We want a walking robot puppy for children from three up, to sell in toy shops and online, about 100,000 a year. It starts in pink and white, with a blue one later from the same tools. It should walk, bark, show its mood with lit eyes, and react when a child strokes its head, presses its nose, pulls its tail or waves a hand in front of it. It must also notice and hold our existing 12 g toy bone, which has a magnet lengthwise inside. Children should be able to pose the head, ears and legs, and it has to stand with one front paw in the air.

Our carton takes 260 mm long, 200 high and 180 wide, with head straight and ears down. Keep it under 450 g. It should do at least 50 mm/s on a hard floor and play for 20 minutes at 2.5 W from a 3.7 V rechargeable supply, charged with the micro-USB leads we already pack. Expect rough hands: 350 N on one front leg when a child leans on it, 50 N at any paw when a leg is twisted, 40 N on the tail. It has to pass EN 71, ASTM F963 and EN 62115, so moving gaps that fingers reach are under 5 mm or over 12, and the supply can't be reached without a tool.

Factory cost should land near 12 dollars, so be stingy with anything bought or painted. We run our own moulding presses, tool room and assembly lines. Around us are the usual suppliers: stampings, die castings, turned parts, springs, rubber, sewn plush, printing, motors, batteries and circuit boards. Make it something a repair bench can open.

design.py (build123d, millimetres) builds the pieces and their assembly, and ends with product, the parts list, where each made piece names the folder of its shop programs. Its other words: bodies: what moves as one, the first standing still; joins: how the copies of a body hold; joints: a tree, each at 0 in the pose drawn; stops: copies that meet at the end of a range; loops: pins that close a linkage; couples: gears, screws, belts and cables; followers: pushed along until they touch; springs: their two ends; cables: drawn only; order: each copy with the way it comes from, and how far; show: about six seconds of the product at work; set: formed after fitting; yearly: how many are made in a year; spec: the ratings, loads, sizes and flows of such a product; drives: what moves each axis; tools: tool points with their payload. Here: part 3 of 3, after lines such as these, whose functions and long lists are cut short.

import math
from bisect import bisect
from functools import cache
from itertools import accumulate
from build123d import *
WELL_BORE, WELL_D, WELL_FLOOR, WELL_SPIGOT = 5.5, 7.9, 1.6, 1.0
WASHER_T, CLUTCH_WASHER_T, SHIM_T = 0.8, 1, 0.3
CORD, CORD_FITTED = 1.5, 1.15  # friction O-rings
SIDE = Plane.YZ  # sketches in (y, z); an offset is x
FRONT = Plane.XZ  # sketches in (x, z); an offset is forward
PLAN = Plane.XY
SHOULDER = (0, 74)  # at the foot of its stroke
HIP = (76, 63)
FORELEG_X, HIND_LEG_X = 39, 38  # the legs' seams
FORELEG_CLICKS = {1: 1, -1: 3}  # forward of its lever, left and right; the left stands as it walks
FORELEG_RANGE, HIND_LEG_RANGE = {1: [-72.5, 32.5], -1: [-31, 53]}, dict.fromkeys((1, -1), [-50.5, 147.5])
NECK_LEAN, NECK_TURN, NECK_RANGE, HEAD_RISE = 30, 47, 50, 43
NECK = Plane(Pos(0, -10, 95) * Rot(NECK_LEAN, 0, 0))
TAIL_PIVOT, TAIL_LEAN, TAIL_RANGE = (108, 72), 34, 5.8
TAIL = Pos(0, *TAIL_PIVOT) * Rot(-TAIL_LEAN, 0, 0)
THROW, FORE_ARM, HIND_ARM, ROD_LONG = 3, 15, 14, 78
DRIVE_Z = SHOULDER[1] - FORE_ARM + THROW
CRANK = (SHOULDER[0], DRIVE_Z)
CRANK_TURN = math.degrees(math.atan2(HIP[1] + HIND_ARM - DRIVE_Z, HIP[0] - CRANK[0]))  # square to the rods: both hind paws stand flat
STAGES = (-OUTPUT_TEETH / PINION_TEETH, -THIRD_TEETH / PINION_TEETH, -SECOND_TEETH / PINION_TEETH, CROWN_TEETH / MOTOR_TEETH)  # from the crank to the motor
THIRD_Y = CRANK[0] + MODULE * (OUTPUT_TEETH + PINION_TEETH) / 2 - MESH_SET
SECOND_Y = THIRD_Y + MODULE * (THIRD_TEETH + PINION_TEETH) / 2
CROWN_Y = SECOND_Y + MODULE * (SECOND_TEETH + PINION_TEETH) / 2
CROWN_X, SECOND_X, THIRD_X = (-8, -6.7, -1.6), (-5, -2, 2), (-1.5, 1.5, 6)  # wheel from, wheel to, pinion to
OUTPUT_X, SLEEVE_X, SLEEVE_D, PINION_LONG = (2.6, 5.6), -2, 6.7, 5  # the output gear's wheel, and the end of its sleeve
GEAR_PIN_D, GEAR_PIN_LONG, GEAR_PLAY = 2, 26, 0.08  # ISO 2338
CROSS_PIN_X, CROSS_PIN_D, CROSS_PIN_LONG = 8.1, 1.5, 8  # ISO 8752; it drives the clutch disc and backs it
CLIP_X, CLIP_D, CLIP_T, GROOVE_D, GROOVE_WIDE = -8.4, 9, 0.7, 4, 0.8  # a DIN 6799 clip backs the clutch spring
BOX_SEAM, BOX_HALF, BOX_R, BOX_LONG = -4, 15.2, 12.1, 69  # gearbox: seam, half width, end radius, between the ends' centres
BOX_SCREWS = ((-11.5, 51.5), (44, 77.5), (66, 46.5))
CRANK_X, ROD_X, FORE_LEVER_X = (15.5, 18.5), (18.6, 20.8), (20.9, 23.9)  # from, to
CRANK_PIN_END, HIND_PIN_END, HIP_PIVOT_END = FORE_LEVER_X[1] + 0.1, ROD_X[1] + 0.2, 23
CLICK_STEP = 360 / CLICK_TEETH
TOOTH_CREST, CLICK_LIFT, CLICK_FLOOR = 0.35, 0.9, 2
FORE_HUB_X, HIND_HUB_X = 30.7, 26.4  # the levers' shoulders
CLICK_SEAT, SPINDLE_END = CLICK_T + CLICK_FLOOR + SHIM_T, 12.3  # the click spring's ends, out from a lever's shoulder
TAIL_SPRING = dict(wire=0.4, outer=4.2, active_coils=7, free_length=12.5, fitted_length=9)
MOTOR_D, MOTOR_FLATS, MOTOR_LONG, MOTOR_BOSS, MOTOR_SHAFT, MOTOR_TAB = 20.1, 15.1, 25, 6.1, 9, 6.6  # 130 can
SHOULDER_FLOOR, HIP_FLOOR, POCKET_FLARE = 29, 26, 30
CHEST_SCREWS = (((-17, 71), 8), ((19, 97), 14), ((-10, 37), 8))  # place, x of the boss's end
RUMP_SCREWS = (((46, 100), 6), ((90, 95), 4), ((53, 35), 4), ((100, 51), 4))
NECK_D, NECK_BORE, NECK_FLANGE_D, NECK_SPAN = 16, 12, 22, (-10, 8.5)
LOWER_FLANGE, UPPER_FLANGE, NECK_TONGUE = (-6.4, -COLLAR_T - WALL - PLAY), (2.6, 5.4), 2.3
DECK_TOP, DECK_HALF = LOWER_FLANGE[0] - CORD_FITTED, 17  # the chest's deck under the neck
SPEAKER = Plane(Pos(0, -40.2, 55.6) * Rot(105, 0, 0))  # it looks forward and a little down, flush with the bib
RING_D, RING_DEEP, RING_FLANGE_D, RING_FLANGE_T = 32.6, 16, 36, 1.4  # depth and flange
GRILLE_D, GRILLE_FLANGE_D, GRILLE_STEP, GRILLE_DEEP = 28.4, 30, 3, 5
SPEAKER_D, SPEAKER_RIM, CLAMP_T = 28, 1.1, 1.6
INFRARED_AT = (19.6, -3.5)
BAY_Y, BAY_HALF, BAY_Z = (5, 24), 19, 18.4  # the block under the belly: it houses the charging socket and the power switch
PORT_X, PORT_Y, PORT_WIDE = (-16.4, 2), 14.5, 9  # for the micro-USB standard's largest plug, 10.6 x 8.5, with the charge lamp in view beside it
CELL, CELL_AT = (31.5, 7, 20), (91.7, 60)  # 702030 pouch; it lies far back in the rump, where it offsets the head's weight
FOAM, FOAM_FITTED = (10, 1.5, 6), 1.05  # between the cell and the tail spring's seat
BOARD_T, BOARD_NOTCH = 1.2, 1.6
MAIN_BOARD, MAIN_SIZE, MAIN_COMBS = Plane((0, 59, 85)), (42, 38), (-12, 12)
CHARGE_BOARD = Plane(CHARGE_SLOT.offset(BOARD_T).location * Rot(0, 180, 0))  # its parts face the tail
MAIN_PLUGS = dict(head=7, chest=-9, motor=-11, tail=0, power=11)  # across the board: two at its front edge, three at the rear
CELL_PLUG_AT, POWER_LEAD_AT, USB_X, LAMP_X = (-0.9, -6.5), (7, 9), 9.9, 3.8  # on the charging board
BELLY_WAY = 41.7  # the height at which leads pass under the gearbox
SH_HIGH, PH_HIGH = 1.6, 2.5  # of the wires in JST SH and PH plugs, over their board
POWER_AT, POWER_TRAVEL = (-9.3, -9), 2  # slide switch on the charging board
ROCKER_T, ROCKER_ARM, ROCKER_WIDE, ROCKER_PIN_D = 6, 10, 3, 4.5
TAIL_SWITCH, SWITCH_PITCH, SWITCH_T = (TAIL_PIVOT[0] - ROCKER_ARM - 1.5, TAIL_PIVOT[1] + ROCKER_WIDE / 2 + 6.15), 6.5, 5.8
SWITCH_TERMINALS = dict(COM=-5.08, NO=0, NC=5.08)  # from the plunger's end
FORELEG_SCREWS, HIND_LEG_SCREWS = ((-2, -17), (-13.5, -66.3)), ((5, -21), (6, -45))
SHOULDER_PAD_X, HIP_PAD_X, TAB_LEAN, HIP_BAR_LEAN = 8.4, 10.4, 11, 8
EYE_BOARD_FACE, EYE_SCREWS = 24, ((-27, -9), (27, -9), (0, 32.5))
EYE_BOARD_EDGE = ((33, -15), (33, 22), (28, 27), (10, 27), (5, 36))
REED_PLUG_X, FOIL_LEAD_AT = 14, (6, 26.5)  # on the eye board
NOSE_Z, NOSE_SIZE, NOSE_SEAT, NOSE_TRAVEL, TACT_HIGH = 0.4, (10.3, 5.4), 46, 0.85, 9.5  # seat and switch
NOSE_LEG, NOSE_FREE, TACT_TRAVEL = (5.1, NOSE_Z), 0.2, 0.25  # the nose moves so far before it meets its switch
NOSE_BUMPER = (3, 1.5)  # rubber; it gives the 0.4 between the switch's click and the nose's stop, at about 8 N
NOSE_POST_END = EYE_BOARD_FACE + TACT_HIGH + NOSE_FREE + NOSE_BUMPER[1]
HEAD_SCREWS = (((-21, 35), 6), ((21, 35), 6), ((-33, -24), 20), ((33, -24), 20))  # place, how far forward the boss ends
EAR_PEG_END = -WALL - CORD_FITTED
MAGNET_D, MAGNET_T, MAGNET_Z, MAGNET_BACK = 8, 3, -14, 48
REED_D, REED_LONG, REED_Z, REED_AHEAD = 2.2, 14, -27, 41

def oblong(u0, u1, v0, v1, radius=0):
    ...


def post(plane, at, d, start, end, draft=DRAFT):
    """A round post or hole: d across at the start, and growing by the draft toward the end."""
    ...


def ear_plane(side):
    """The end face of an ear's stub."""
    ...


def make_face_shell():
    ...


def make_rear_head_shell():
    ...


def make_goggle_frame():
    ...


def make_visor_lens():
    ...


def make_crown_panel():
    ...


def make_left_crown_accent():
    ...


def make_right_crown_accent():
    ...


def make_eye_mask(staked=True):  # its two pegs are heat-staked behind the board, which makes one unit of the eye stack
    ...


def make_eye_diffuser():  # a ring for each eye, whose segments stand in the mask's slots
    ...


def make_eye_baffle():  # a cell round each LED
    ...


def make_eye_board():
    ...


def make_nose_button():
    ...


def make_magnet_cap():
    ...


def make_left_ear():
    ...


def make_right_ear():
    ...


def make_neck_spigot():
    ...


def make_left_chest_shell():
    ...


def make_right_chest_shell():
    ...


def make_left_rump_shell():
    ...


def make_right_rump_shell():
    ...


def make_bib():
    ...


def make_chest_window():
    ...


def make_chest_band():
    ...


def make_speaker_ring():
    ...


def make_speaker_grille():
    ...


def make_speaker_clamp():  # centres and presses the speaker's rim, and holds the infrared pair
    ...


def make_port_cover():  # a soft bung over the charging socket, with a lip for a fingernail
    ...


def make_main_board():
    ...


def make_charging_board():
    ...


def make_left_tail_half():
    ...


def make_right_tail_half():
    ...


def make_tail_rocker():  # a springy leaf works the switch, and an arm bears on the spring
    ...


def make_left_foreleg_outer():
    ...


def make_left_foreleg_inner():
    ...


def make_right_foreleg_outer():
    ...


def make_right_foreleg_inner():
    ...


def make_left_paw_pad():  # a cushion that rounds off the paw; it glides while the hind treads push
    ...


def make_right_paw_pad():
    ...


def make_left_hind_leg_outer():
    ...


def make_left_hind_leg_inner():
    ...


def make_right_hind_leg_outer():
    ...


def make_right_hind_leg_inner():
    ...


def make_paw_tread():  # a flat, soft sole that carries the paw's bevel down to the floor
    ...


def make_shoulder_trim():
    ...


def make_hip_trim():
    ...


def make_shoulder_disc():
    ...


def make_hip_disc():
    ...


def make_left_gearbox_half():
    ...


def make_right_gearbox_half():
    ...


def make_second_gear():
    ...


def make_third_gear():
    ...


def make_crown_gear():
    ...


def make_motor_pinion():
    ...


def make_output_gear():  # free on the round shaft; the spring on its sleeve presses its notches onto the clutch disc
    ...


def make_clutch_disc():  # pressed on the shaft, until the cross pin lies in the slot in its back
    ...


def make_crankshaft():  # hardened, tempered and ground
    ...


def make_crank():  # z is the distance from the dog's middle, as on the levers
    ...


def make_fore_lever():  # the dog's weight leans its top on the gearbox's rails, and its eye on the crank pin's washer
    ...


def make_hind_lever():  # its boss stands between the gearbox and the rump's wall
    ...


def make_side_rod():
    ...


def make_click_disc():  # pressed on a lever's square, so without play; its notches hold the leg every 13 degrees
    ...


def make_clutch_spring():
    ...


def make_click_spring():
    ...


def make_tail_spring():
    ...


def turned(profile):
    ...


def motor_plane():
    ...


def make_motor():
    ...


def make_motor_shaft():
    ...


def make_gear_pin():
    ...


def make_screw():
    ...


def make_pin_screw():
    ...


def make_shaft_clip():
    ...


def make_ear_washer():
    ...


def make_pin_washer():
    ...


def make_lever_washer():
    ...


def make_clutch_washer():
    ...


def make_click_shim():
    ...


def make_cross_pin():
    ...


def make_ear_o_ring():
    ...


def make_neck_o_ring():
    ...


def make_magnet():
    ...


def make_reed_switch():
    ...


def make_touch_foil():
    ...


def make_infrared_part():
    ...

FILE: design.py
def make_speaker():  # 28 x 5: gasket, cone, basket and magnet cup
    r = SPEAKER_D / 2
    with BuildPart() as speaker:
        add(turned([(0, -5), (6.75, -5), (6.75, -3.1), (11.4, -3.1), (11.7, -SPEAKER_RIM), (r, -SPEAKER_RIM), (r, 0), (r - 2, 0), (r - 2, -0.4), (9, -0.4), (4.9, -1.75), (2.5, -0.8), (0, -0.55)]))
        with Locations((0, -8.9, -3.4)):
            Box(5.1, 3.6, 0.6)  # terminals
    return speaker.part


def make_cell():
    with BuildPart() as cell:
        with Locations((-2.25, 0, 0)):
            Box(CELL[0] - 4.5, CELL[1], CELL[2])
        fillet(cell.edges().filter_by(Axis.X), 2)
        with Locations((CELL[0] / 2 - 2.25, 0, 0)):
            Box(4.5, 3.6, CELL[2] - 1.5)  # protection board under tape
    return cell.part


def make_cell_foam():
    with BuildPart() as foam:
        Box(*FOAM, align=(Align.MIN, Align.MAX, Align.CENTER))
    return foam.part


def make_tact_switch():
    with BuildPart() as body:
        Box(6, 6, 3.5, align=(Align.CENTER, Align.CENTER, Align.MIN))
        with GridLocations(7.4, 4.5, 2, 2):
            Box(1.6, 0.7, 0.3, align=(Align.CENTER, Align.CENTER, Align.MIN))
        add(post(PLAN, (0, 0), 3.7, 2.7 - TACT_TRAVEL, 4, 0), mode=Mode.SUBTRACT)
    return body.part


def make_tact_button():
    return turned([(0, 2.7), (1.75, 2.7), (1.75, TACT_HIGH - 0.15), (1.6, TACT_HIGH), (0, TACT_HIGH)])


def make_nose_bumper():
    d, high = NOSE_BUMPER
    return turned([(0, -high), (0.85 * d / 2, -high), (d / 2, 0), (0, 0)])


def make_tail_switch():
    with BuildPart() as case:
        with BuildSketch():
            add(oblong(-6.4, 6.4, -1.5, 5, 0.4))
            with GridLocations(SWITCH_PITCH, 1, 2, 1):
                Circle(1, mode=Mode.SUBTRACT)
        extrude(amount=SWITCH_T)
        add(post(FRONT, (-1.5, SWITCH_T / 2), 1.7, -2.9, -6, 0), mode=Mode.SUBTRACT)
        with Locations(*((x, -3.25, SWITCH_T / 2) for x in SWITCH_TERMINALS.values())):
            Box(0.5, 3.5, 1.2)  # terminals
    return case.part


def make_tail_switch_plunger():
    with BuildPart() as plunger:
        add(post(FRONT, (-1.5, SWITCH_T / 2), 1.6, -3.8, -5.9, 0))
        fillet(plunger.edges().sort_by(Axis.Y)[-1], 0.3)
    return plunger.part


def make_power_switch():
    with BuildPart() as body:
        Box(8.6, 4.5, 4.4, align=(Align.CENTER, Align.CENTER, Align.MIN))
        with Locations((0, -2.25, 2.2)):
            Box(2 + POWER_TRAVEL, 2, 1.7, mode=Mode.SUBTRACT)
        with Locations((0, 0, -1.2)):
            with GridLocations(2, 1, 3, 1):
                Box(0.6, 0.4, 4)
            with GridLocations(8.2, 1, 2, 1):
                Box(0.3, 1.1, 3.6)
    return body.part


def make_power_switch_lever():
    with BuildPart() as lever:
        with Locations((-POWER_TRAVEL / 2, -1.3, 2.2)):
            Box(2, 6.95, 1.5, align=(Align.CENTER, Align.MAX, Align.CENTER))
    return lever.part


# ---------------------------------------------------------------- Places
def outward(side, at, x=0):
    """At a place of the side view and x from the middle, with z pointing out of that side and y up."""
    return Plane((side * x, *at), x_dir=(0, side, 0), z_dir=(side, 0, 0)).location


def on_crankshaft(x, side=1):
    return CRANKSHAFT * outward(side, (0, 0), x)


def seated(plane, at, level, way):
    """A screw's or washer's place on an offset of the plane; way is the side that the head is on."""
    return Plane(plane.from_local_coords((*at, level)), x_dir=plane.x_dir, z_dir=plane.z_dir * way).location


def crank_pin(side):
    turn = math.radians(CRANK_TURN)
    return CRANK[0] + side * THROW * math.sin(turn), DRIVE_Z - side * THROW * math.cos(turn)


def shoulder_angle(side):
    """Where the crank pin holds the fore lever."""
    return math.degrees(math.asin((crank_pin(side)[0] - SHOULDER[0]) / FORE_ARM))


def shoulder(side):
    return SHOULDER[0], crank_pin(side)[1] + FORE_ARM * math.cos(math.radians(shoulder_angle(side)))


def hip_angle(side):
    """Where the side rod holds the hind lever."""
    y, z = (a - b for a, b in zip(crank_pin(side), HIP))
    reach = math.hypot(y, z)
    return math.degrees(math.atan2(-y, z) - math.acos((reach ** 2 + HIND_ARM ** 2 - ROD_LONG ** 2) / (2 * reach * HIND_ARM)))


def hind_pin(side):
    angle = math.radians(hip_angle(side))
    return HIP[0] - HIND_ARM * math.sin(angle), HIP[1] + HIND_ARM * math.cos(angle)


def rod_place(side):
    way = Vector(0, *hind_pin(side)) - Vector(0, *crank_pin(side))
    return Plane((side * ROD_X[0], *crank_pin(side)), x_dir=way, z_dir=(side, 0, 0)).location


def point(place, x=0, y=0, z=0):
    place = place.location if isinstance(place, Plane) else place
    return [round(v, 3) for v in (place * Pos(x, y, z)).position]


def heading(place, x=0, y=0, z=1):
    place = place.location if isinstance(place, Plane) else place
    return [round(v, 6) for v in ((place * Pos(x, y, z)).position - place.position).normalized()]


def copies(name, last, first=1):
    return [f"{name}-{n}" for n in range(first, last + 1)]


SIDES = (1, -1)
HEAD = NECK.location * Rot(0, 0, NECK_TURN) * Pos(0, 0, HEAD_RISE)
EYE_BOARD = HEAD * FRONT.offset(EYE_BOARD_FACE - BOARD_T).location
EAR = {s: HEAD * ear_plane(s).location for s in SIDES}
CRANKSHAFT = Pos(0, *CRANK) * Rot(CRANK_TURN, 0, 0)
_, THIRD_TURN, SECOND_TURN, CROWN_TURN, MOTOR_TURN = accumulate(STAGES, lambda turn, ratio: turn * ratio, initial=CRANK_TURN)
FORE_LEVER = {s: Pos(0, *shoulder(s)) * Rot(shoulder_angle(s), 0, 0) for s in SIDES}
FORELEG = {s: FORE_LEVER[s] * Pos(s * FORELEG_X, 0, 0) * Rot(-FORELEG_CLICKS[s] * CLICK_STEP, 0, 0) for s in SIDES}
HIND_LEG = {s: Pos(s * HIND_LEG_X, *HIP) * Rot(hip_angle(s), 0, 0) for s in SIDES}
HUBS = [*(FORE_LEVER[s] * outward(s, (0, 0), FORE_HUB_X) for s in SIDES), *(HIND_LEG[s] * outward(s, (0, 0), HIND_HUB_X - HIND_LEG_X) for s in SIDES)]
PIN_ENDS = [*(outward(s, crank_pin(s), CRANK_PIN_END) for s in SIDES), *(outward(s, hind_pin(s), HIND_PIN_END) for s in SIDES)]
SHOULDER_PAD = {s: FORELEG[s] * Rot(-TAB_LEAN, 0, 0) * outward(s, (0, 0), SHOULDER_PAD_X) for s in SIDES}
HIP_PAD = {s: HIND_LEG[s] * Rot(HIP_BAR_LEAN, 0, 0) * outward(s, (0, 0), HIP_PAD_X) for s in SIDES}
TAIL_SWITCH_PLACE = Plane((-SWITCH_T / 2, *TAIL_SWITCH), x_dir=(0, -1, 0), z_dir=(1, 0, 0)).location
TAIL_SPRING_PLACE = Pos(0, TAIL_PIVOT[0] - ROCKER_WIDE / 2, TAIL_PIVOT[1] - ROCKER_ARM) * Rot(90, 0, 0)
POWER_SWITCH = CHARGE_BOARD.location * Pos(*POWER_AT, BOARD_T)

if __name__ == "__main__":
    screw, infrared = make_screw(), make_infrared_part()
    assembly = Compound(children=[
        Location() * make_left_chest_shell(),  # Left chest shell-1
        Location() * make_right_chest_shell(),  # Right chest shell-1
        Location() * make_left_rump_shell(),  # Left rump shell-1
        Location() * make_right_rump_shell(),  # Right rump shell-1
        *[seated(SIDE, at, joint - WELL_FLOOR, -1) * screw for at, joint in CHEST_SCREWS + RUMP_SCREWS],  # Torso screw
        Location() * make_bib(),  # Bib-1
        Location() * make_chest_window(),  # Chest window-1
        Location() * make_chest_band(),  # Chest band-1
        SPEAKER.location * make_speaker_ring(),  # Speaker ring-1
        SPEAKER.location * make_speaker_grille(),  # Speaker grille-1
        SPEAKER.location * make_speaker_clamp(),  # Speaker clamp-1
        SPEAKER.offset(-GRILLE_DEEP).location * make_speaker(),  # Speaker-1
        seated(SPEAKER, INFRARED_AT, -RING_DEEP - CLAMP_T - 1, 1) * infrared,  # Infrared emitter-1
        seated(SPEAKER, (-INFRARED_AT[0], INFRARED_AT[1]), -RING_DEEP - CLAMP_T - 1, 1) * infrared,  # Infrared receiver-1
        Location() * make_port_cover(),  # Port cover-1
        Pos(0, *CELL_AT) * Rot(0, 0, 180) * make_cell(),  # Cell-1
        Pos(1, CELL_AT[0] + CELL[1] / 2 + FOAM_FITTED, TAIL_PIVOT[1] - ROCKER_ARM) * make_cell_foam(),  # Cell foam-1
        MAIN_BOARD.location * make_main_board(),  # Main board-1
        CHARGE_BOARD.location * make_charging_board(),  # Charging board-1
        POWER_SWITCH * make_power_switch(),  # Power switch-1
        POWER_SWITCH * make_power_switch_lever(),  # Power switch lever-1

        NECK.location * Rot(0, 0, NECK_TURN) * make_neck_spigot(),  # Neck spigot-1
        NECK.offset(DECK_TOP + CORD_FITTED / 2).location * make_neck_o_ring(),  # Neck O-ring-1
        HEAD * make_face_shell(),  # Face shell-1
        HEAD * make_rear_head_shell(),  # Rear head shell-1
        *[HEAD * seated(FRONT, at, joint - WELL_FLOOR, -1) * screw for at, joint in HEAD_SCREWS],  # Head screw
        HEAD * make_goggle_frame(),  # Goggle frame-1
        HEAD * make_visor_lens(),  # Visor lens-1
        HEAD * make_eye_mask(),  # Eye mask-1
        HEAD * make_eye_diffuser(),  # Eye diffuser-1
        HEAD * make_eye_baffle(),  # Eye baffle-1
        EYE_BOARD * make_eye_board(),  # Eye board-1
        *[EYE_BOARD * seated(PLAN, at, 0, -1) * screw for at in EYE_SCREWS],  # Board screw
        EYE_BOARD * Pos(0, NOSE_Z, BOARD_T) * make_tact_switch(),  # Nose switch-1
        EYE_BOARD * Pos(0, NOSE_Z, BOARD_T) * make_tact_button(),  # Nose switch button-1
        HEAD * make_nose_button(),  # Nose button-1
        HEAD * seated(FRONT, (0, NOSE_Z), NOSE_POST_END, 1) * make_nose_bumper(),  # Nose bumper-1
        HEAD * make_crown_panel(),  # Crown panel-1
        HEAD * make_left_crown_accent(),  # Left crown accent-1
        HEAD * make_right_crown_accent(),  # Right crown accent-1
        HEAD * make_touch_foil(),  # Touch foil-1
        HEAD * seated(FRONT, (0, MAGNET_Z), MAGNET_BACK, 1) * make_magnet(),  # Magnet-1
        HEAD * seated(FRONT, (0, MAGNET_Z), MAGNET_BACK - 2, 1) * make_magnet_cap(),  # Magnet cap-1
        HEAD * outward(1, (-REED_AHEAD, REED_Z)) * make_reed_switch(),  # Reed switch-1
        EAR[1] * make_left_ear(),  # Left ear-1
        EAR[-1] * make_right_ear(),  # Right ear-1
        *[EAR[s] * Pos(0, 0, EAR_PEG_END + CORD_FITTED / 2) * make_ear_o_ring() for s in SIDES],  # Ear O-ring
        *[EAR[s] * seated(PLAN, (0, 0), EAR_PEG_END, -1) * make_ear_washer() for s in SIDES],  # Ear washer
        *[EAR[s] * seated(PLAN, (0, 0), EAR_PEG_END - WASHER_T, -1) * screw for s in SIDES],  # Ear screw

        TAIL * make_left_tail_half(),  # Left tail half-1
        TAIL * make_right_tail_half(),  # Right tail half-1
        Pos(0, *TAIL_PIVOT) * make_tail_rocker(),  # Tail rocker-1
        TAIL_SPRING_PLACE * make_tail_spring(),  # Tail spring-1
        TAIL_SWITCH_PLACE * make_tail_switch(),  # Tail switch-1
        TAIL_SWITCH_PLACE * make_tail_switch_plunger(),  # Tail switch plunger-1

        Location() * make_left_gearbox_half(),  # Left gearbox half-1
        Location() * make_right_gearbox_half(),  # Right gearbox half-1
        *[seated(SIDE, at, BOX_SEAM - 2.3, -1) * screw for at in BOX_SCREWS],  # Gearbox screw
        motor_plane().location * make_motor(),  # Motor-1
        motor_plane().location * make_motor_shaft(),  # Motor shaft-1
        motor_plane().offset(MOTOR_SHAFT - PINION_LONG).location * Rot(0, 0, -MOTOR_TURN) * make_motor_pinion(),  # Motor pinion-1
        *[outward(1, (y, DRIVE_Z), -GEAR_PIN_LONG / 2) * make_gear_pin() for y in (CROWN_Y, SECOND_Y, THIRD_Y)],  # Gear pin
        outward(1, (CROWN_Y, DRIVE_Z), CROWN_X[0]) * Rot(0, 0, CROWN_TURN) * make_crown_gear(),  # Crown gear-1
        outward(1, (SECOND_Y, DRIVE_Z), SECOND_X[0]) * Rot(0, 0, SECOND_TURN) * make_second_gear(),  # Second gear-1
        outward(1, (THIRD_Y, DRIVE_Z), THIRD_X[0]) * Rot(0, 0, THIRD_TURN) * make_third_gear(),  # Third gear-1
        on_crankshaft(OUTPUT_X[0]) * make_output_gear(),  # Output gear-1
        on_crankshaft(OUTPUT_X[1]) * make_clutch_disc(),  # Clutch disc-1
        on_crankshaft(CLIP_X + CLUTCH_WASHER_T) * make_clutch_spring(),  # Clutch spring-1
        on_crankshaft(CLIP_X) * make_clutch_washer(),  # Clutch washer-1
        on_crankshaft(CLIP_X - CLIP_T) * make_shaft_clip(),  # Shaft clip-1
        on_crankshaft(CROSS_PIN_X) * SIDE.offset(CROSS_PIN_LONG / 2).location * Rot(0, 0, 90) * make_cross_pin(),  # Cross pin-1
        on_crankshaft(0) * make_crankshaft(),  # Crankshaft-1
        *[on_crankshaft(0, s) * Rot(0, 0, 90 - s * 90) * make_crank() for s in SIDES],  # Crank
        *[rod_place(s) * make_side_rod() for s in SIDES],  # Side rod
        *[FORE_LEVER[s] * outward(s, (0, 0)) * make_fore_lever() for s in SIDES],  # Fore lever
        *[HIND_LEG[s] * outward(s, (0, 0), -HIND_LEG_X) * make_hind_lever() for s in SIDES],  # Hind lever
        *[end * make_pin_washer() for end in PIN_ENDS],  # Pin washer
        *[end * Pos(0, 0, WASHER_T) * make_pin_screw() for end in PIN_ENDS],  # Pin screw

        FORELEG[1] * make_left_foreleg_outer(),  # Left foreleg outer-1
        FORELEG[1] * make_left_foreleg_inner(),  # Left foreleg inner-1
        FORELEG[-1] * make_right_foreleg_outer(),  # Right foreleg outer-1
        FORELEG[-1] * make_right_foreleg_inner(),  # Right foreleg inner-1
        *[FORELEG[s] * outward(-s, at, 2 + WELL_FLOOR) * screw for s in SIDES for at in FORELEG_SCREWS],  # Foreleg screw
        FORELEG[1] * make_left_paw_pad(),  # Left paw pad-1
        FORELEG[-1] * make_right_paw_pad(),  # Right paw pad-1
        *[SHOULDER_PAD[s] * make_shoulder_trim() for s in SIDES],  # Shoulder trim
        *[SHOULDER_PAD[s] * make_shoulder_disc() for s in SIDES],  # Shoulder disc
        HIND_LEG[1] * make_left_hind_leg_outer(),  # Left hind leg outer-1
        HIND_LEG[1] * make_left_hind_leg_inner(),  # Left hind leg inner-1
        HIND_LEG[-1] * make_right_hind_leg_outer(),  # Right hind leg outer-1
        HIND_LEG[-1] * make_right_hind_leg_inner(),  # Right hind leg inner-1
        *[HIND_LEG[s] * outward(-s, at, 2 + WELL_FLOOR) * screw for s in SIDES for at in HIND_LEG_SCREWS],  # Hind leg screw
        *[HIND_LEG[s] * make_paw_tread() for s in SIDES],  # Paw tread
        *[hub * make_click_disc() for hub in HUBS],  # Click disc
        *[hub * Pos(0, 0, CLICK_SEAT - SHIM_T) * make_click_shim() for hub in HUBS],  # Click shim
        *[hub * Pos(0, 0, CLICK_SEAT) * make_click_spring() for hub in HUBS],  # Click spring
        *[hub * Pos(0, 0, SPINDLE_END) * make_lever_washer() for hub in HUBS],  # Lever washer
        *[hub * Pos(0, 0, SPINDLE_END + WASHER_T) * screw for hub in HUBS],  # Lever screw
        *[HIP_PAD[s] * make_hip_trim() for s in SIDES],  # Hip trim
        *[HIP_PAD[s] * make_hip_disc() for s in SIDES],  # Hip disc
    ])

# ---------------------------------------------------------------- Product
WHITE, PINK, BLACK, NATURAL = "#f4f1f3 plastic", "#f25fa0 plastic", "#101012 plastic", "#e9e4d4 plastic"
ACETAL = "acetal (POM)"
MADE = (
    ("ABS", WHITE, ("Left chest shell", "Right chest shell", "Chest band", "Speaker grille", "Speaker clamp", "Face shell",
                    "Rear head shell", "Crown panel", "Magnet cap", "Eye baffle", "Left ear", "Right ear", "Left tail half", "Right tail half",
                    "Left foreleg outer", "Left foreleg inner", "Right foreleg outer", "Right foreleg inner", "Left hind leg outer",
                    "Left hind leg inner", "Right hind leg outer", "Right hind leg inner", "Shoulder disc", "Hip disc")),
    ("ABS", PINK, ("Left rump shell", "Right rump shell", "Bib", "Speaker ring", "Goggle frame", "Left crown accent", "Right crown accent",
                   "Shoulder trim", "Hip trim")),
    ("ABS", "#353233 plastic", ("Nose button", "Left gearbox half", "Right gearbox half")),
    ("PC", "black clear", ("Visor lens",)),
    ("PC", BLACK, ("Chest window",)),  # its dye passes infrared
    ("PC", "#6ff0ff plastic", ("Eye diffuser",)),  # translucent
    ("TPE", WHITE, ("Paw tread", "Port cover")),
    (ACETAL, NATURAL, ("Motor pinion", "Second gear", "Output gear", "Crank", "Click disc", "Neck spigot", "Tail rocker")),
    (ACETAL, WHITE, ("Left paw pad", "Right paw pad")),
    ("PA6", NATURAL, ("Crown gear", "Third gear", "Clutch disc", "Fore lever", "Hind lever", "Side rod")),
    ("spring steel", "spring steel", ("Clutch spring", "Click spring", "Tail spring")),
    ("steel C45", "steel", ("Crankshaft",)),
    ("FR4", "green plastic", ("Main board", "Eye board", "Charging board")))
MOTOR = "small brushed DC motor 130, 3.7 V, 13000 rpm, with suppressor and knurled shaft end"
TACT_SWITCH = "tactile switch 6 x 6 x 9.5, surface mount, 1.6 N"
MICROSWITCH = "microswitch D2F-01F with pin plunger, 0.1 A 30 V"
SLIDE_SWITCH = "slide switch SPDT, 8.6 x 4.4, 2 mm travel, right angle"
BOUGHT = {
    **{f"{use} screw": {"bought": "TAPPING 2.6x8"} for use in ("Torso", "Head", "Board", "Ear", "Gearbox", "Foreleg", "Hind leg", "Lever")},
    "Pin screw": {"bought": "TAPPING 2.6x6"},
    "Ear washer": {"bought": "large or penny washer ISO7093 M3.5, 11 x 0.8, zinc steel", "finish": "zinc steel", "material": "steel", "grams": 0.53},
    "Pin washer": {"bought": "large or penny washer ISO7093 M3, 9 x 0.8, zinc steel", "finish": "zinc steel", "material": "steel", "grams": 0.35},
    "Lever washer": {"bought": "large or penny washer M3, 15 x 0.8, zinc steel", "finish": "zinc steel", "material": "steel", "grams": 1.06},
    "Clutch washer": {"bought": "ISO7089 M5"},
    "Click shim": {"bought": "shim ring 12 x 18 x 0.3, steel, DIN 988", "finish": "steel", "material": "steel", "grams": 0.33},
    "Cross pin": {"bought": "slotted spring pin ISO 8752 1.5 x 8, heavy duty, 1.58 kN", "finish": "spring steel", "material": "spring steel", "grams": 0.066},
    "Nose bumper": {"bought": "FOOT 3x1.5"},
    "Cell foam": {"bought": "self-adhesive foam pad 10 x 6 x 1.5", "finish": "black rubber", "material": "foam", "grams": 0.02},
    "Shaft clip": {"bought": "DIN6799 4"},
    "Gear pin": {"bought": "ISO2338 2x26"},
    "Magnet": {"bought": "MAGNET 8x3"},
    "Neck O-ring": {"bought": "ORING 16x1.5"},
    "Ear O-ring": {"bought": "ORING 6x1.5"},
    "Motor": {"bought": MOTOR, "finish": "zinc steel", "material": "steel", "grams": 16.6},
    "Motor shaft": {"bought": MOTOR, "finish": "steel", "material": "steel", "grams": 0.27},
    "Cell": {"bought": "lithium pouch cell 702030, 3.7 V 0.35 Ah, 10 C, with protection board and thermistor", "finish": "aluminium", "material": "aluminium", "grams": 8},
    "Speaker": {"bought": "mylar toy speaker, 28 across and 5 deep, 8 ohm 0.5 W", "finish": "black plastic", "material": "steel", "grams": 5},
    "Infrared emitter": {"bought": "infrared LED 3 mm, 940 nm, 20 mA", "finish": "clear", "material": "epoxy", "grams": 0.1},
    "Infrared receiver": {"bought": "phototransistor 3 mm, 940 nm", "finish": "black plastic", "material": "epoxy", "grams": 0.1},
    "Reed switch": {"bought": "reed contact, glass 2.2 x 14, normally open", "finish": "clear", "material": "glass", "grams": 0.15},
    "Touch foil": {"bought": "self-adhesive copper foil 20 x 15", "finish": "copper", "material": "copper", "grams": 0.3},
    "Nose switch": {"bought": TACT_SWITCH, "finish": "black plastic", "material": "PA6", "grams": 0.25},
    "Nose switch button": {"bought": TACT_SWITCH, "finish": "black plastic", "material": ACETAL, "grams": 0.08},
    "Tail switch": {"bought": MICROSWITCH, "finish": "black plastic", "material": "PA6", "grams": 0.45},
    "Tail switch plunger": {"bought": MICROSWITCH, "finish": "red plastic", "material": "PA6", "grams": 0.01},
    "Power switch": {"bought": SLIDE_SWITCH, "finish": "zinc steel", "material": "steel", "grams": 0.4},
    "Power switch lever": {"bought": SLIDE_SWITCH, "finish": "black plastic", "material": "PA6", "grams": 0.03}}

LEFT, RIGHT, AHEAD, BEHIND, UP, DOWN = [1, 0, 0], [-1, 0, 0], [0, -1, 0], [0, 1, 0], [0, 0, 1], [0, 0, -1]
FACE, NAPE, CROWN = heading(HEAD, *AHEAD), heading(HEAD, *BEHIND), heading(HEAD)
POLES = ((-1, "red"), (1, "black"))
PAIR = ((1, 1, "left", "Left"), (2, -1, "right", "Right"))  # copy number, side, its word in bodies and in pieces
CLICKS = [(n + skip, HUBS[n + skip - 1], f"{side} {lever}", f"{side} {leg}", reach[s])  # copy number, place, the two bodies, range
          for skip, lever, leg, reach in ((0, "shoulder", "foreleg", FORELEG_RANGE), (2, "hip", "hind leg", HIND_LEG_RANGE)) for n, s, side, _ in PAIR]
ON_LEVER, ON_PIN = ("Click spring", "Lever washer", "Lever screw"), ("Pin washer", "Pin screw")


def hinge(name, on, at, axis=LEFT, **more):
    return {"name": name, "type": "hinge", "on": on, "moves": name, "at": list(at), "axis": axis, **more}


def slide(name, on, at, axis, travel, **more):
    return {"name": name, "type": "slide", "on": on, "moves": name, "at": list(at), "axis": axis, "range": [0, travel], **more}


def put(names, way, travel=40):
    return {"put": [names] if isinstance(names, str) else names, "from": way, "travel": travel}


def put_on_head(name, *moves):
    return {"put": [name], "path": [point(Pos(-HEAD.position) * HEAD, *move) for move in moves]}


def group(name, first, *steps):
    return {"group": name, "steps": [{"put": [first] if isinstance(first, str) else first}, *steps]}


def lead(d, colour, *through):
    return {"d": d, "finish": f"{colour} plastic", "through": [list(stop) for stop in through]}


def in_torso(at, way, place=Location()):
    return "torso", point(place, *at), heading(place, *way)


def in_head(at, way, place=HEAD):
    return "head", point(place, *at), heading(place, *way)


def main_plug(name, end, high, across=0):
    return in_torso((MAIN_PLUGS[name] + across, end * MAIN_SIZE[1] / 2, BOARD_T + high), (0, end, 0), MAIN_BOARD)


def eye_plug(x):
    return in_head((x, EYE_BOARD_EDGE[0][1], BOARD_T + SH_HIGH), BEHIND, EYE_BOARD)


def neck_wire(across, colour):
    """A wire from the main board through the hollow neck to the eye board."""
    x = 0.7 * across
    return lead(0.6, colour, main_plug("head", -1, SH_HIGH, across), in_torso((x, 4, 81.5), AHEAD), in_torso((x, 0, NECK_SPAN[0]), UP, NECK),
                in_head((x, 0, NECK_SPAN[1] - HEAD_RISE), UP), in_head((x, -12, -25), AHEAD), eye_plug(across))


def chest_wire(across, colour, *end):
    """A wire from the main board, over the gearbox and down in front of it."""
    return lead(0.6, colour, main_plug("chest", -1, SH_HIGH, across), in_torso((MAIN_PLUGS["chest"] + across, 20, 82), (0, -4, -1)),
                in_torso((2 * across - 3, -3, 76.3), (0, -3, -1)), in_torso((3 * across, -12, 68.4), (0, -1, -2)), *end)

def cell_wire(across, colour):
    """A wire of the cell's lead, along the belly to its plug on the charging board."""
    (y, z), end, x, plug = CELL_AT, -CELL[0] / 2, across - 11, CELL_PLUG_AT[0] + 2 * across
    return lead(0.8, colour, in_torso((end, y + 0.6, z - 6.5 + across), RIGHT), in_torso((end - 2.8, y - 2.4, z - 6.5 + across), AHEAD),
                in_torso((x, 80, 44.3), (0, -2, -1)), in_torso((x, 54, BELLY_WAY), AHEAD), in_torso((plug, -10.5, 11), (0, -1, -2), CHARGE_BOARD),
                in_torso((plug, -11.5, 6.7), DOWN, CHARGE_BOARD), in_torso((plug, CELL_PLUG_AT[1], BOARD_T + PH_HIGH), BEHIND, CHARGE_BOARD))


def side_bodies(n, s, side, Side):
    return {
        f"{side} ear": [f"{Side} ear-1", f"Ear O-ring-{n}", f"Ear washer-{n}", f"Ear screw-{n}"],
        f"{side} rod": [f"Side rod-{n}"],
        f"{side} shoulder": [f"Fore lever-{n}", *(f"{name}-{n}" for name in ("Click disc", *ON_LEVER))],
        f"{side} foreleg": [f"{Side} foreleg inner-1", f"{Side} foreleg outer-1", f"{Side} paw pad-1", f"Shoulder trim-{n}", f"Shoulder disc-{n}",
                            *copies("Foreleg screw", 2 * n, 2 * n - 1)],
        f"{side} hip": [f"Hind lever-{n}", *(f"{name}-{n + 2}" for name in ("Click disc", *ON_LEVER, *ON_PIN))],
        f"{side} hind leg": [f"{Side} hind leg inner-1", f"{Side} hind leg outer-1", f"Paw tread-{n}", f"Hip trim-{n}", f"Hip disc-{n}",
                             *copies("Hind leg screw", 2 * n, 2 * n - 1)]}


def side_joints(n, s, side, Side):
    return [
        hinge(f"{side} ear", "head", point(EAR[s]), heading(EAR[s]), holds_by=[f"Ear O-ring-{n}", "Face shell-1"]),
        {"name": f"{side} shoulder", "type": "turn-slide", "on": "torso", "moves": f"{side} shoulder", "at": [s * SHOULDER_FLOOR, *shoulder(s)], "axis": UP, "about": LEFT},
        hinge(f"{side} rod", "crank", (s * ROD_X[0], *crank_pin(s))),
        hinge(f"{side} hip", "torso", (s * HIP_FLOOR, *HIP))]


def click_joints(k, hub, lever, leg, reach):
    """A leg is set with the dog in the hand; it rides outward over the notches, against its spring."""
    at = point(hub, z=CLICK_SEAT)
    return [slide(f"{leg} click", lever, at, heading(hub), CLICK_LIFT),
            hinge(leg, f"{leg} click", at, range=reach, lifted=True, holds_by=[f"Click disc-{k}", f"{leg.capitalize()} inner-1"])]


def side_loops(n, s, side, Side):
    return [{"between": [f"{side} shoulder", "crank"], "at": [s * sum(FORE_LEVER_X) / 2, *crank_pin(s)], "axis": LEFT},
            {"between": [f"{side} rod", f"{side} hip"], "at": [s * sum(ROD_X) / 2, *hind_pin(s)], "axis": LEFT}]


def ear_steps(n, s, side, Side):
    inward = heading(EAR[s], *DOWN)
    return [group(f"{side} ear", f"{Side} ear-1", *(put(f"Ear {name}-{n}", inward) for name in ("O-ring", "washer", "screw"))), put(f"@{side} ear", NAPE, 60)]


def leg_steps(n, s, side, Side):
    out, inward = [s, 0, 0], [-s, 0, 0]
    return [
        group(f"{side} foreleg", f"{Side} foreleg outer-1", put(f"{Side} paw pad-1", inward), put(f"{Side} foreleg inner-1", inward),
              put(copies("Foreleg screw", 2 * n, 2 * n - 1), inward)),
        group(f"{side} hind leg", f"{Side} hind leg outer-1", put(f"Paw tread-{n}", inward), put(f"{Side} hind leg inner-1", inward),
              put(copies("Hind leg screw", 2 * n, 2 * n - 1), inward)),
        put([f"Click disc-{n}", f"Click disc-{n + 2}"], out, 25), put(f"@{side} foreleg", out), put(f"@{side} hind leg", out),
        *(put(f"{name}-{k}", out, 25) for k in (n, n + 2) for name in ("Click shim", *ON_LEVER)),
        *(put(f"{name}-{n}", out, 25) for name in ("Shoulder trim", "Shoulder disc", "Hip trim", "Hip disc"))]


def side_joins(n, s, side, Side):
    # Window, band and leg trims sit on transfer tape, and peel off to open the chest or reach a lever screw; listed as glue
    return [[f"Crank-{n}", "Crankshaft-1", "press"], [f"Click disc-{n}", f"Fore lever-{n}", "press"], [f"Click disc-{n + 2}", f"Hind lever-{n}", "press"],
            [f"{Side} crown accent-1", "Face shell-1", "glue"], ["Bib-1", f"{Side} chest shell-1", "snap"],
            ["Chest window-1", f"{Side} chest shell-1", "glue"], ["Chest band-1", f"{Side} chest shell-1", "glue"],
            [f"Shoulder trim-{n}", f"{Side} foreleg outer-1", "glue"], [f"Shoulder disc-{n}", f"Shoulder trim-{n}", "glue"],
            [f"Hip trim-{n}", f"{Side} hind leg outer-1", "glue"], [f"Hip disc-{n}", f"Hip trim-{n}", "glue"]]


def both(entries):
    return [entry for side in PAIR for entry in entries(*side)]


product = {
    "name": "Interactive robot puppy toy",
    "yearly": 100000,
    "pieces": {**{name: {"folder": name.lower().replace(" ", "_"), "material": material, "finish": finish} for material, finish, names in MADE for name in names},
               "Eye mask": {"folder": "eye_mask", "material": "ABS", "finish": BLACK, "set": True}, **BOUGHT},
    "bodies": {
        "torso": ["Left chest shell-1"],
        "head": ["Face shell-1", "Rear head shell-1", "Neck spigot-1", "Goggle frame-1", "Visor lens-1", "Eye mask-1", "Eye diffuser-1",
                 "Eye baffle-1", "Eye board-1", "Nose switch-1", "Crown panel-1", "Left crown accent-1", "Right crown accent-1", "Touch foil-1",
                 "Magnet-1", "Magnet cap-1", "Reed switch-1", *copies("Head screw", len(HEAD_SCREWS)), *copies("Board screw", len(EYE_SCREWS))],
        "nose": ["Nose button-1", "Nose bumper-1"],
        "nose plunger": ["Nose switch button-1"],
        "tail": ["Tail rocker-1", "Left tail half-1", "Right tail half-1"],
        "tail plunger": ["Tail switch plunger-1"],
        "power": ["Power switch lever-1"],
        "port cover": ["Port cover-1"],
        "rotor": ["Motor shaft-1", "Motor pinion-1"],
        "crown gear": ["Crown gear-1"],
        "second gear": ["Second gear-1"],
        "third gear": ["Third gear-1"],
        "crank": ["Crankshaft-1", "Output gear-1", "Clutch disc-1", "Clutch spring-1", "Clutch washer-1", "Shaft clip-1", "Cross pin-1",
                  *(copy for name in ("Crank", *ON_PIN) for copy in copies(name, 2))],
        **{f"{leg} click": [f"Click shim-{k}"] for k, _, _, leg, _ in CLICKS},
        **side_bodies(*PAIR[0]), **side_bodies(*PAIR[1])},
    "joins": [
        ["Motor pinion-1", "Motor shaft-1", "press"], ["Infrared emitter-1", "Speaker clamp-1", "glue"], ["Infrared receiver-1", "Speaker clamp-1", "glue"],
        ["Nose switch-1", "Eye board-1", "solder"], ["Power switch-1", "Charging board-1", "solder"],
        ["Cross pin-1", "Crankshaft-1", "press"], ["Clutch disc-1", "Crankshaft-1", "press"],
        ["Eye mask-1", "Eye board-1", "stake"], ["Nose bumper-1", "Nose button-1", "glue"],
        *([name, "Face shell-1", "glue"] for name in ("Goggle frame-1", "Crown panel-1", "Touch foil-1", "Magnet cap-1", "Reed switch-1")),
        ["Visor lens-1", "Goggle frame-1", "glue"], ["Cell foam-1", "Left rump shell-1", "glue"], ["Right tail half-1", "Left tail half-1", "glue"], *both(side_joins)],
    "joints": [
        hinge("crank", "torso", (0, *CRANK)),
        hinge("third gear", "torso", (0, THIRD_Y, DRIVE_Z)),
        hinge("second gear", "torso", (0, SECOND_Y, DRIVE_Z)),
        hinge("crown gear", "torso", (BOX_SEAM, CROWN_Y, DRIVE_Z)),
        hinge("rotor", "torso", point(motor_plane()), BEHIND),
        hinge("head", "torso", point(NECK), CROWN, range=[-NECK_RANGE - NECK_TURN, NECK_RANGE - NECK_TURN], holds_by=["Neck O-ring-1", "Neck spigot-1"]),
        slide("nose", "head", point(HEAD, 0, -NOSE_SEAT, NOSE_Z), NAPE, NOSE_TRAVEL),
        slide("nose plunger", "head", point(EYE_BOARD, 0, NOSE_Z, BOARD_T + 3), NAPE, TACT_TRAVEL),
        hinge("tail", "torso", (0, *TAIL_PIVOT), RIGHT, range=[0, TAIL_RANGE]),
        slide("tail plunger", "torso", point(TAIL_SWITCH_PLACE, -1.5, 5, SWITCH_T / 2), UP, 0.9),
        slide("power", "torso", point(POWER_SWITCH, 0, -2, 2.2), RIGHT, POWER_TRAVEL),
        slide("port cover", "torso", (sum(PORT_X) / 2, PORT_Y, BAY_Z), DOWN, 8, comes_out=True, holds_by=["Port cover-1", "Right chest shell-1"]),
        *both(side_joints), *(joint for click in CLICKS for joint in click_joints(*click))],
    "stops": [
        {"joint": "head", "at": NECK_RANGE - NECK_TURN, "between": ["Neck spigot-1", "Right chest shell-1"]},
        {"joint": "head", "at": -NECK_RANGE - NECK_TURN, "between": ["Neck spigot-1", "Left chest shell-1"]},
        {"joint": "nose", "at": 0, "between": ["Nose button-1", "Face shell-1"]},
        {"joint": "nose", "at": NOSE_TRAVEL, "between": ["Nose button-1", "Eye board-1"]},
        {"joint": "tail", "at": 0, "between": ["Tail rocker-1", "Left rump shell-1"]},
        {"joint": "tail", "at": TAIL_RANGE, "between": ["Left tail half-1", "Left rump shell-1"]},
        *({"joint": "power", "at": at, "between": ["Power switch lever-1", "Power switch-1"]} for at in (0, POWER_TRAVEL))],
    "loops": both(side_loops),
    "couples": [
        {"follows": "third gear", "drive": "crank", "ratio": STAGES[0], "between": ["Third gear-1", "Output gear-1"]},
        {"follows": "second gear", "drive": "third gear", "ratio": STAGES[1], "between": ["Second gear-1", "Third gear-1"]},
        {"follows": "crown gear", "drive": "second gear", "ratio": STAGES[2], "between": ["Crown gear-1", "Second gear-1"]},
        {"follows": "rotor", "drive": "crown gear", "ratio": STAGES[3], "between": ["Motor pinion-1", "Crown gear-1"]}],
    "followers": [
        {"joint": "nose plunger", "between": ["Nose switch button-1", "Nose bumper-1"], "toward": -1},
        {"joint": "tail plunger", "between": ["Tail switch plunger-1", "Tail rocker-1"], "toward": -1},
        *({"joint": f"{leg} click", "between": [f"{leg.capitalize()} inner-1", f"Click disc-{k}"], "toward": -1} for k, _, _, leg, _ in CLICKS)],
    "springs": [
        {"copy": "Tail spring-1", "from": ["tail", point(TAIL_SPRING_PLACE)], "to": ["torso", point(TAIL_SPRING_PLACE, z=TAIL_SPRING["fitted_length"])]},
        *({"copy": f"Click spring-{k}", "from": [f"{leg} click", point(hub, z=CLICK_SEAT)], "to": [lever, point(hub, z=SPINDLE_END)]}
          for k, hub, lever, leg, _ in CLICKS)],
    # 109.4 to 1 from the motor; the clutch slips at the peak. The crankshaft runs greased in the gearbox's walls, at 87 rpm.
    "drives": [{"joint": "crank", "by": ["Motor-1", "Motor shaft-1"], "rated": 0.06, "peak": 0.12, "speed": 520}],
    "tools": [{"on": "Face shell-1", "at": point(HEAD, 0, -MAGNET_BACK - MAGNET_T - 3, MAGNET_Z), "payload_kg": 0.012}],
    # Rails: micro-USB 5 V 0.3 A -> charger -> cell 3.7 V 0.35 Ah (cell lead).
    #   VBAT 3.7 V, 2 A peak: cell -> MOSFET that the slide switch turns on -> power lead -> main board. The switch stops all but the charger.
    #   3.3 V, 0.15 A: regulator on the main board -> controller, sound memory, infrared pair, and the eye board by the neck bundle.
    # Motor: DRV8837 bridge, two wires. Speaker: PAM8302, two chest wires. Infrared emitter and receiver: controller pins, two chest wires each.
    # Tail switch: ground on COM, a controller input on NO. Nose switch, reed switch and touch foil: eye board, then the neck bundle of eight wires.
    "cables": [
        *(neck_wire(k - 3.5, colour) for k, colour in enumerate(("black", "red", "orange", "yellow", "green", "blue", "grey", "white"))),
        *(lead(1.2, colour, main_plug("power", 1, PH_HIGH, x), in_torso((11 + x, 84.5, 76), DOWN), in_torso((11 + x, 84, 52), DOWN),
               in_torso((10 + x, 76, 44), (0, -3, -1)), in_torso((8 + x, 54, BELLY_WAY), AHEAD),
               in_torso((POWER_LEAD_AT[0] + 1.3 * x, POWER_LEAD_AT[1], BOARD_T), DOWN, CHARGE_BOARD)) for x, colour in POLES),
        *(cell_wire(across, colour) for across, colour in ((-1, "red"), (0, "black"), (1, "white"))),
        *(lead(1, colour, main_plug("motor", 1, PH_HIGH, 2 * way), in_torso((2 * way - 8, 85.5 - way, 78), DOWN),
               in_torso((BOX_SEAM, 85.5 - way, DRIVE_Z + way * MOTOR_TAB + 4), DOWN), in_torso((BOX_SEAM, BOX_LONG + 12, DRIVE_Z + way * MOTOR_TAB), AHEAD),
               in_torso((way * MOTOR_TAB, 0, -MOTOR_LONG - 3), UP, motor_plane())) for way, colour in POLES),
        *(lead(0.6, "blue", main_plug("tail", 1, SH_HIGH, across), in_torso((2 * across, 88, 88.5), BEHIND), in_torso((x, -5, SWITCH_T / 2), BEHIND, TAIL_SWITCH_PLACE))
          for across, x in ((0.5, SWITCH_TERMINALS["COM"]), (-0.5, SWITCH_TERMINALS["NO"]))),
        *(chest_wire(x / 2, colour, in_torso((1.4 * x, -8.9, -RING_DEEP - 3), UP, SPEAKER), in_torso((1.4 * x, -8.9, -GRILLE_DEEP - 3.7), UP, SPEAKER)) for x, colour in POLES),
        *(chest_wire(2 * s + y / 2, colour, in_torso((s * INFRARED_AT[0], INFRARED_AT[1] + 1.25 * y, -RING_DEEP - CLAMP_T - 5), (s, -0.5, 0.5), SPEAKER))
          for s in SIDES for y, colour in POLES),
        *(lead(0.6, "green", in_head((s * (REED_LONG / 2 + 2), -REED_AHEAD, REED_Z), (s, 0, 0)), bend, eye_plug(REED_PLUG_X + s / 2))
          for s, bend in ((1, in_head((14, -34, -26), BEHIND)), (-1, in_head((-8, -34, -27), LEFT)))),
        lead(0.6, "white", in_head((FOIL_LEAD_AT[0], -10, 44.3), DOWN), in_head((*FOIL_LEAD_AT, 0), UP, EYE_BOARD))],
    "order": [
        {"put": ["Left gearbox half-1"]},
        put(copies("Gear pin", 3), RIGHT),
        group("crankshaft", "Crankshaft-1", put("Cross pin-1", heading(CRANKSHAFT, *AHEAD)), put("Clutch disc-1", RIGHT), put("Output gear-1", RIGHT)),
        *(put(name, RIGHT, 60) for name in ("@crankshaft", "Third gear-1", "Clutch spring-1", "Clutch washer-1")),
        put("Shaft clip-1", heading(CRANKSHAFT, *DOWN)), put("Second gear-1", RIGHT, 60),
        group("motor", ["Motor-1", "Motor shaft-1"], put("Motor pinion-1", AHEAD)),
        *(put(name, RIGHT) for name in ("@motor", "Crown gear-1", "Right gearbox half-1", copies("Gearbox screw", len(BOX_SCREWS)))),
        *(put(f"{name}-{n}", [s, 0, 0]) for n, s, *_ in PAIR for name in ("Crank", "Hind lever", "Side rod", "Fore lever")),
        *(put([f"{name}-{n}", f"{name}-{n + 2}"], [s, 0, 0]) for n, s, *_ in PAIR for name in ON_PIN),
        put("Left rump shell-1", LEFT, 60), put("Left chest shell-1", LEFT, 60),
        group("speaker", "Speaker ring-1", *(put(name, heading(SPEAKER, *DOWN)) for name in (
            "Speaker grille-1", "Speaker-1", "Speaker clamp-1", ["Infrared emitter-1", "Infrared receiver-1"]))),
        group("charger", "Charging board-1", put(["Power switch-1", "Power switch lever-1"], BEHIND)),
        group("neck", "Neck spigot-1", put("Neck O-ring-1", heading(NECK, *DOWN))),
        group("tail", "Left tail half-1", put("Tail rocker-1", RIGHT), put("Right tail half-1", RIGHT)),
        {"put": ["@charger"], "path": [[-3.2, 0, 0], [0, 0, 3.6], [-70, 0, 0]]},
        *(put(name, RIGHT, 70) for name in ("Cell foam-1", "Cell-1", "@speaker", "Main board-1", ["Tail switch-1", "Tail switch plunger-1"])),
        {"put": ["@neck"], "path": [[-NECK_FLANGE_D / 2 - 1.5, 0, 0], [0, -20, 35]]},
        group("sprung tail", "@tail", put("Tail spring-1", AHEAD)),
        *(put(name, RIGHT, 70) for name in ("@sprung tail", "Right rump shell-1", "Right chest shell-1", copies("Torso screw", len(CHEST_SCREWS + RUMP_SCREWS)))),
        put("Chest band-1", heading(SPEAKER)), put("Chest window-1", heading(SPEAKER)), put("Bib-1", CROWN, 70),
        group("eye board", "Eye board-1", put(["Nose switch-1", "Nose switch button-1"], FACE)),
        group("eyes", "Eye mask-1", *(put(name, NAPE) for name in ("Eye diffuser-1", "Eye baffle-1", "@eye board"))),
        group("nose", "Nose button-1", put("Nose bumper-1", NAPE)),
        group("face", "Face shell-1", put("Visor lens-1", FACE), put("Goggle frame-1", FACE), put_on_head("Touch foil-1", (0, 0, -6), (0, 40, 0)),
              *(put(name, NAPE, 70) for name in ("@nose", "Magnet-1", "Magnet cap-1", "Reed switch-1", "@eyes", copies("Board screw", len(EYE_SCREWS))))),
        put_on_head("@face", (0, -NECK_TONGUE - 0.1, 0), (0, -60, 25)), *both(ear_steps),
        put_on_head("Rear head shell-1", (0, 9, 0), (0, 10, 1.5), (0, 50, 25)), put(copies("Head screw", len(HEAD_SCREWS)), NAPE, 70),
        *(put(name, CROWN, 20) for name in ("Crown panel-1", "Left crown accent-1", "Right crown accent-1")),
        *both(leg_steps),
        put("Port cover-1", DOWN, 15)],
    "show": [
        {"move": {"right foreleg": (FORELEG_CLICKS[-1] - FORELEG_CLICKS[1]) * CLICK_STEP, "head": -NECK_TURN}, "seconds": 1},
        {"move": {"power": POWER_TRAVEL, "nose": NOSE_TRAVEL}, "seconds": 0.3},
        {"move": {"nose": 0}, "light": True, "seconds": 0.3},
        {"move": {"crank": 1440}, "seconds": 2.8, "steady": True},
        {"move": {"head": -NECK_TURN - 40, "left ear": 20, "right ear": -20, "tail": TAIL_RANGE}, "seconds": 0.8},
        {"move": {"head": 0, "left ear": 0, "right ear": 0, "tail": 0, "right foreleg": 0}, "seconds": 1.2}],
    "spec": {"grams": 350, "size": [230, None, 180], "volts": 3.7, "watts": 2.5, "run_hours": 0.33}}  # the mass is an estimate; the length is with the head straight
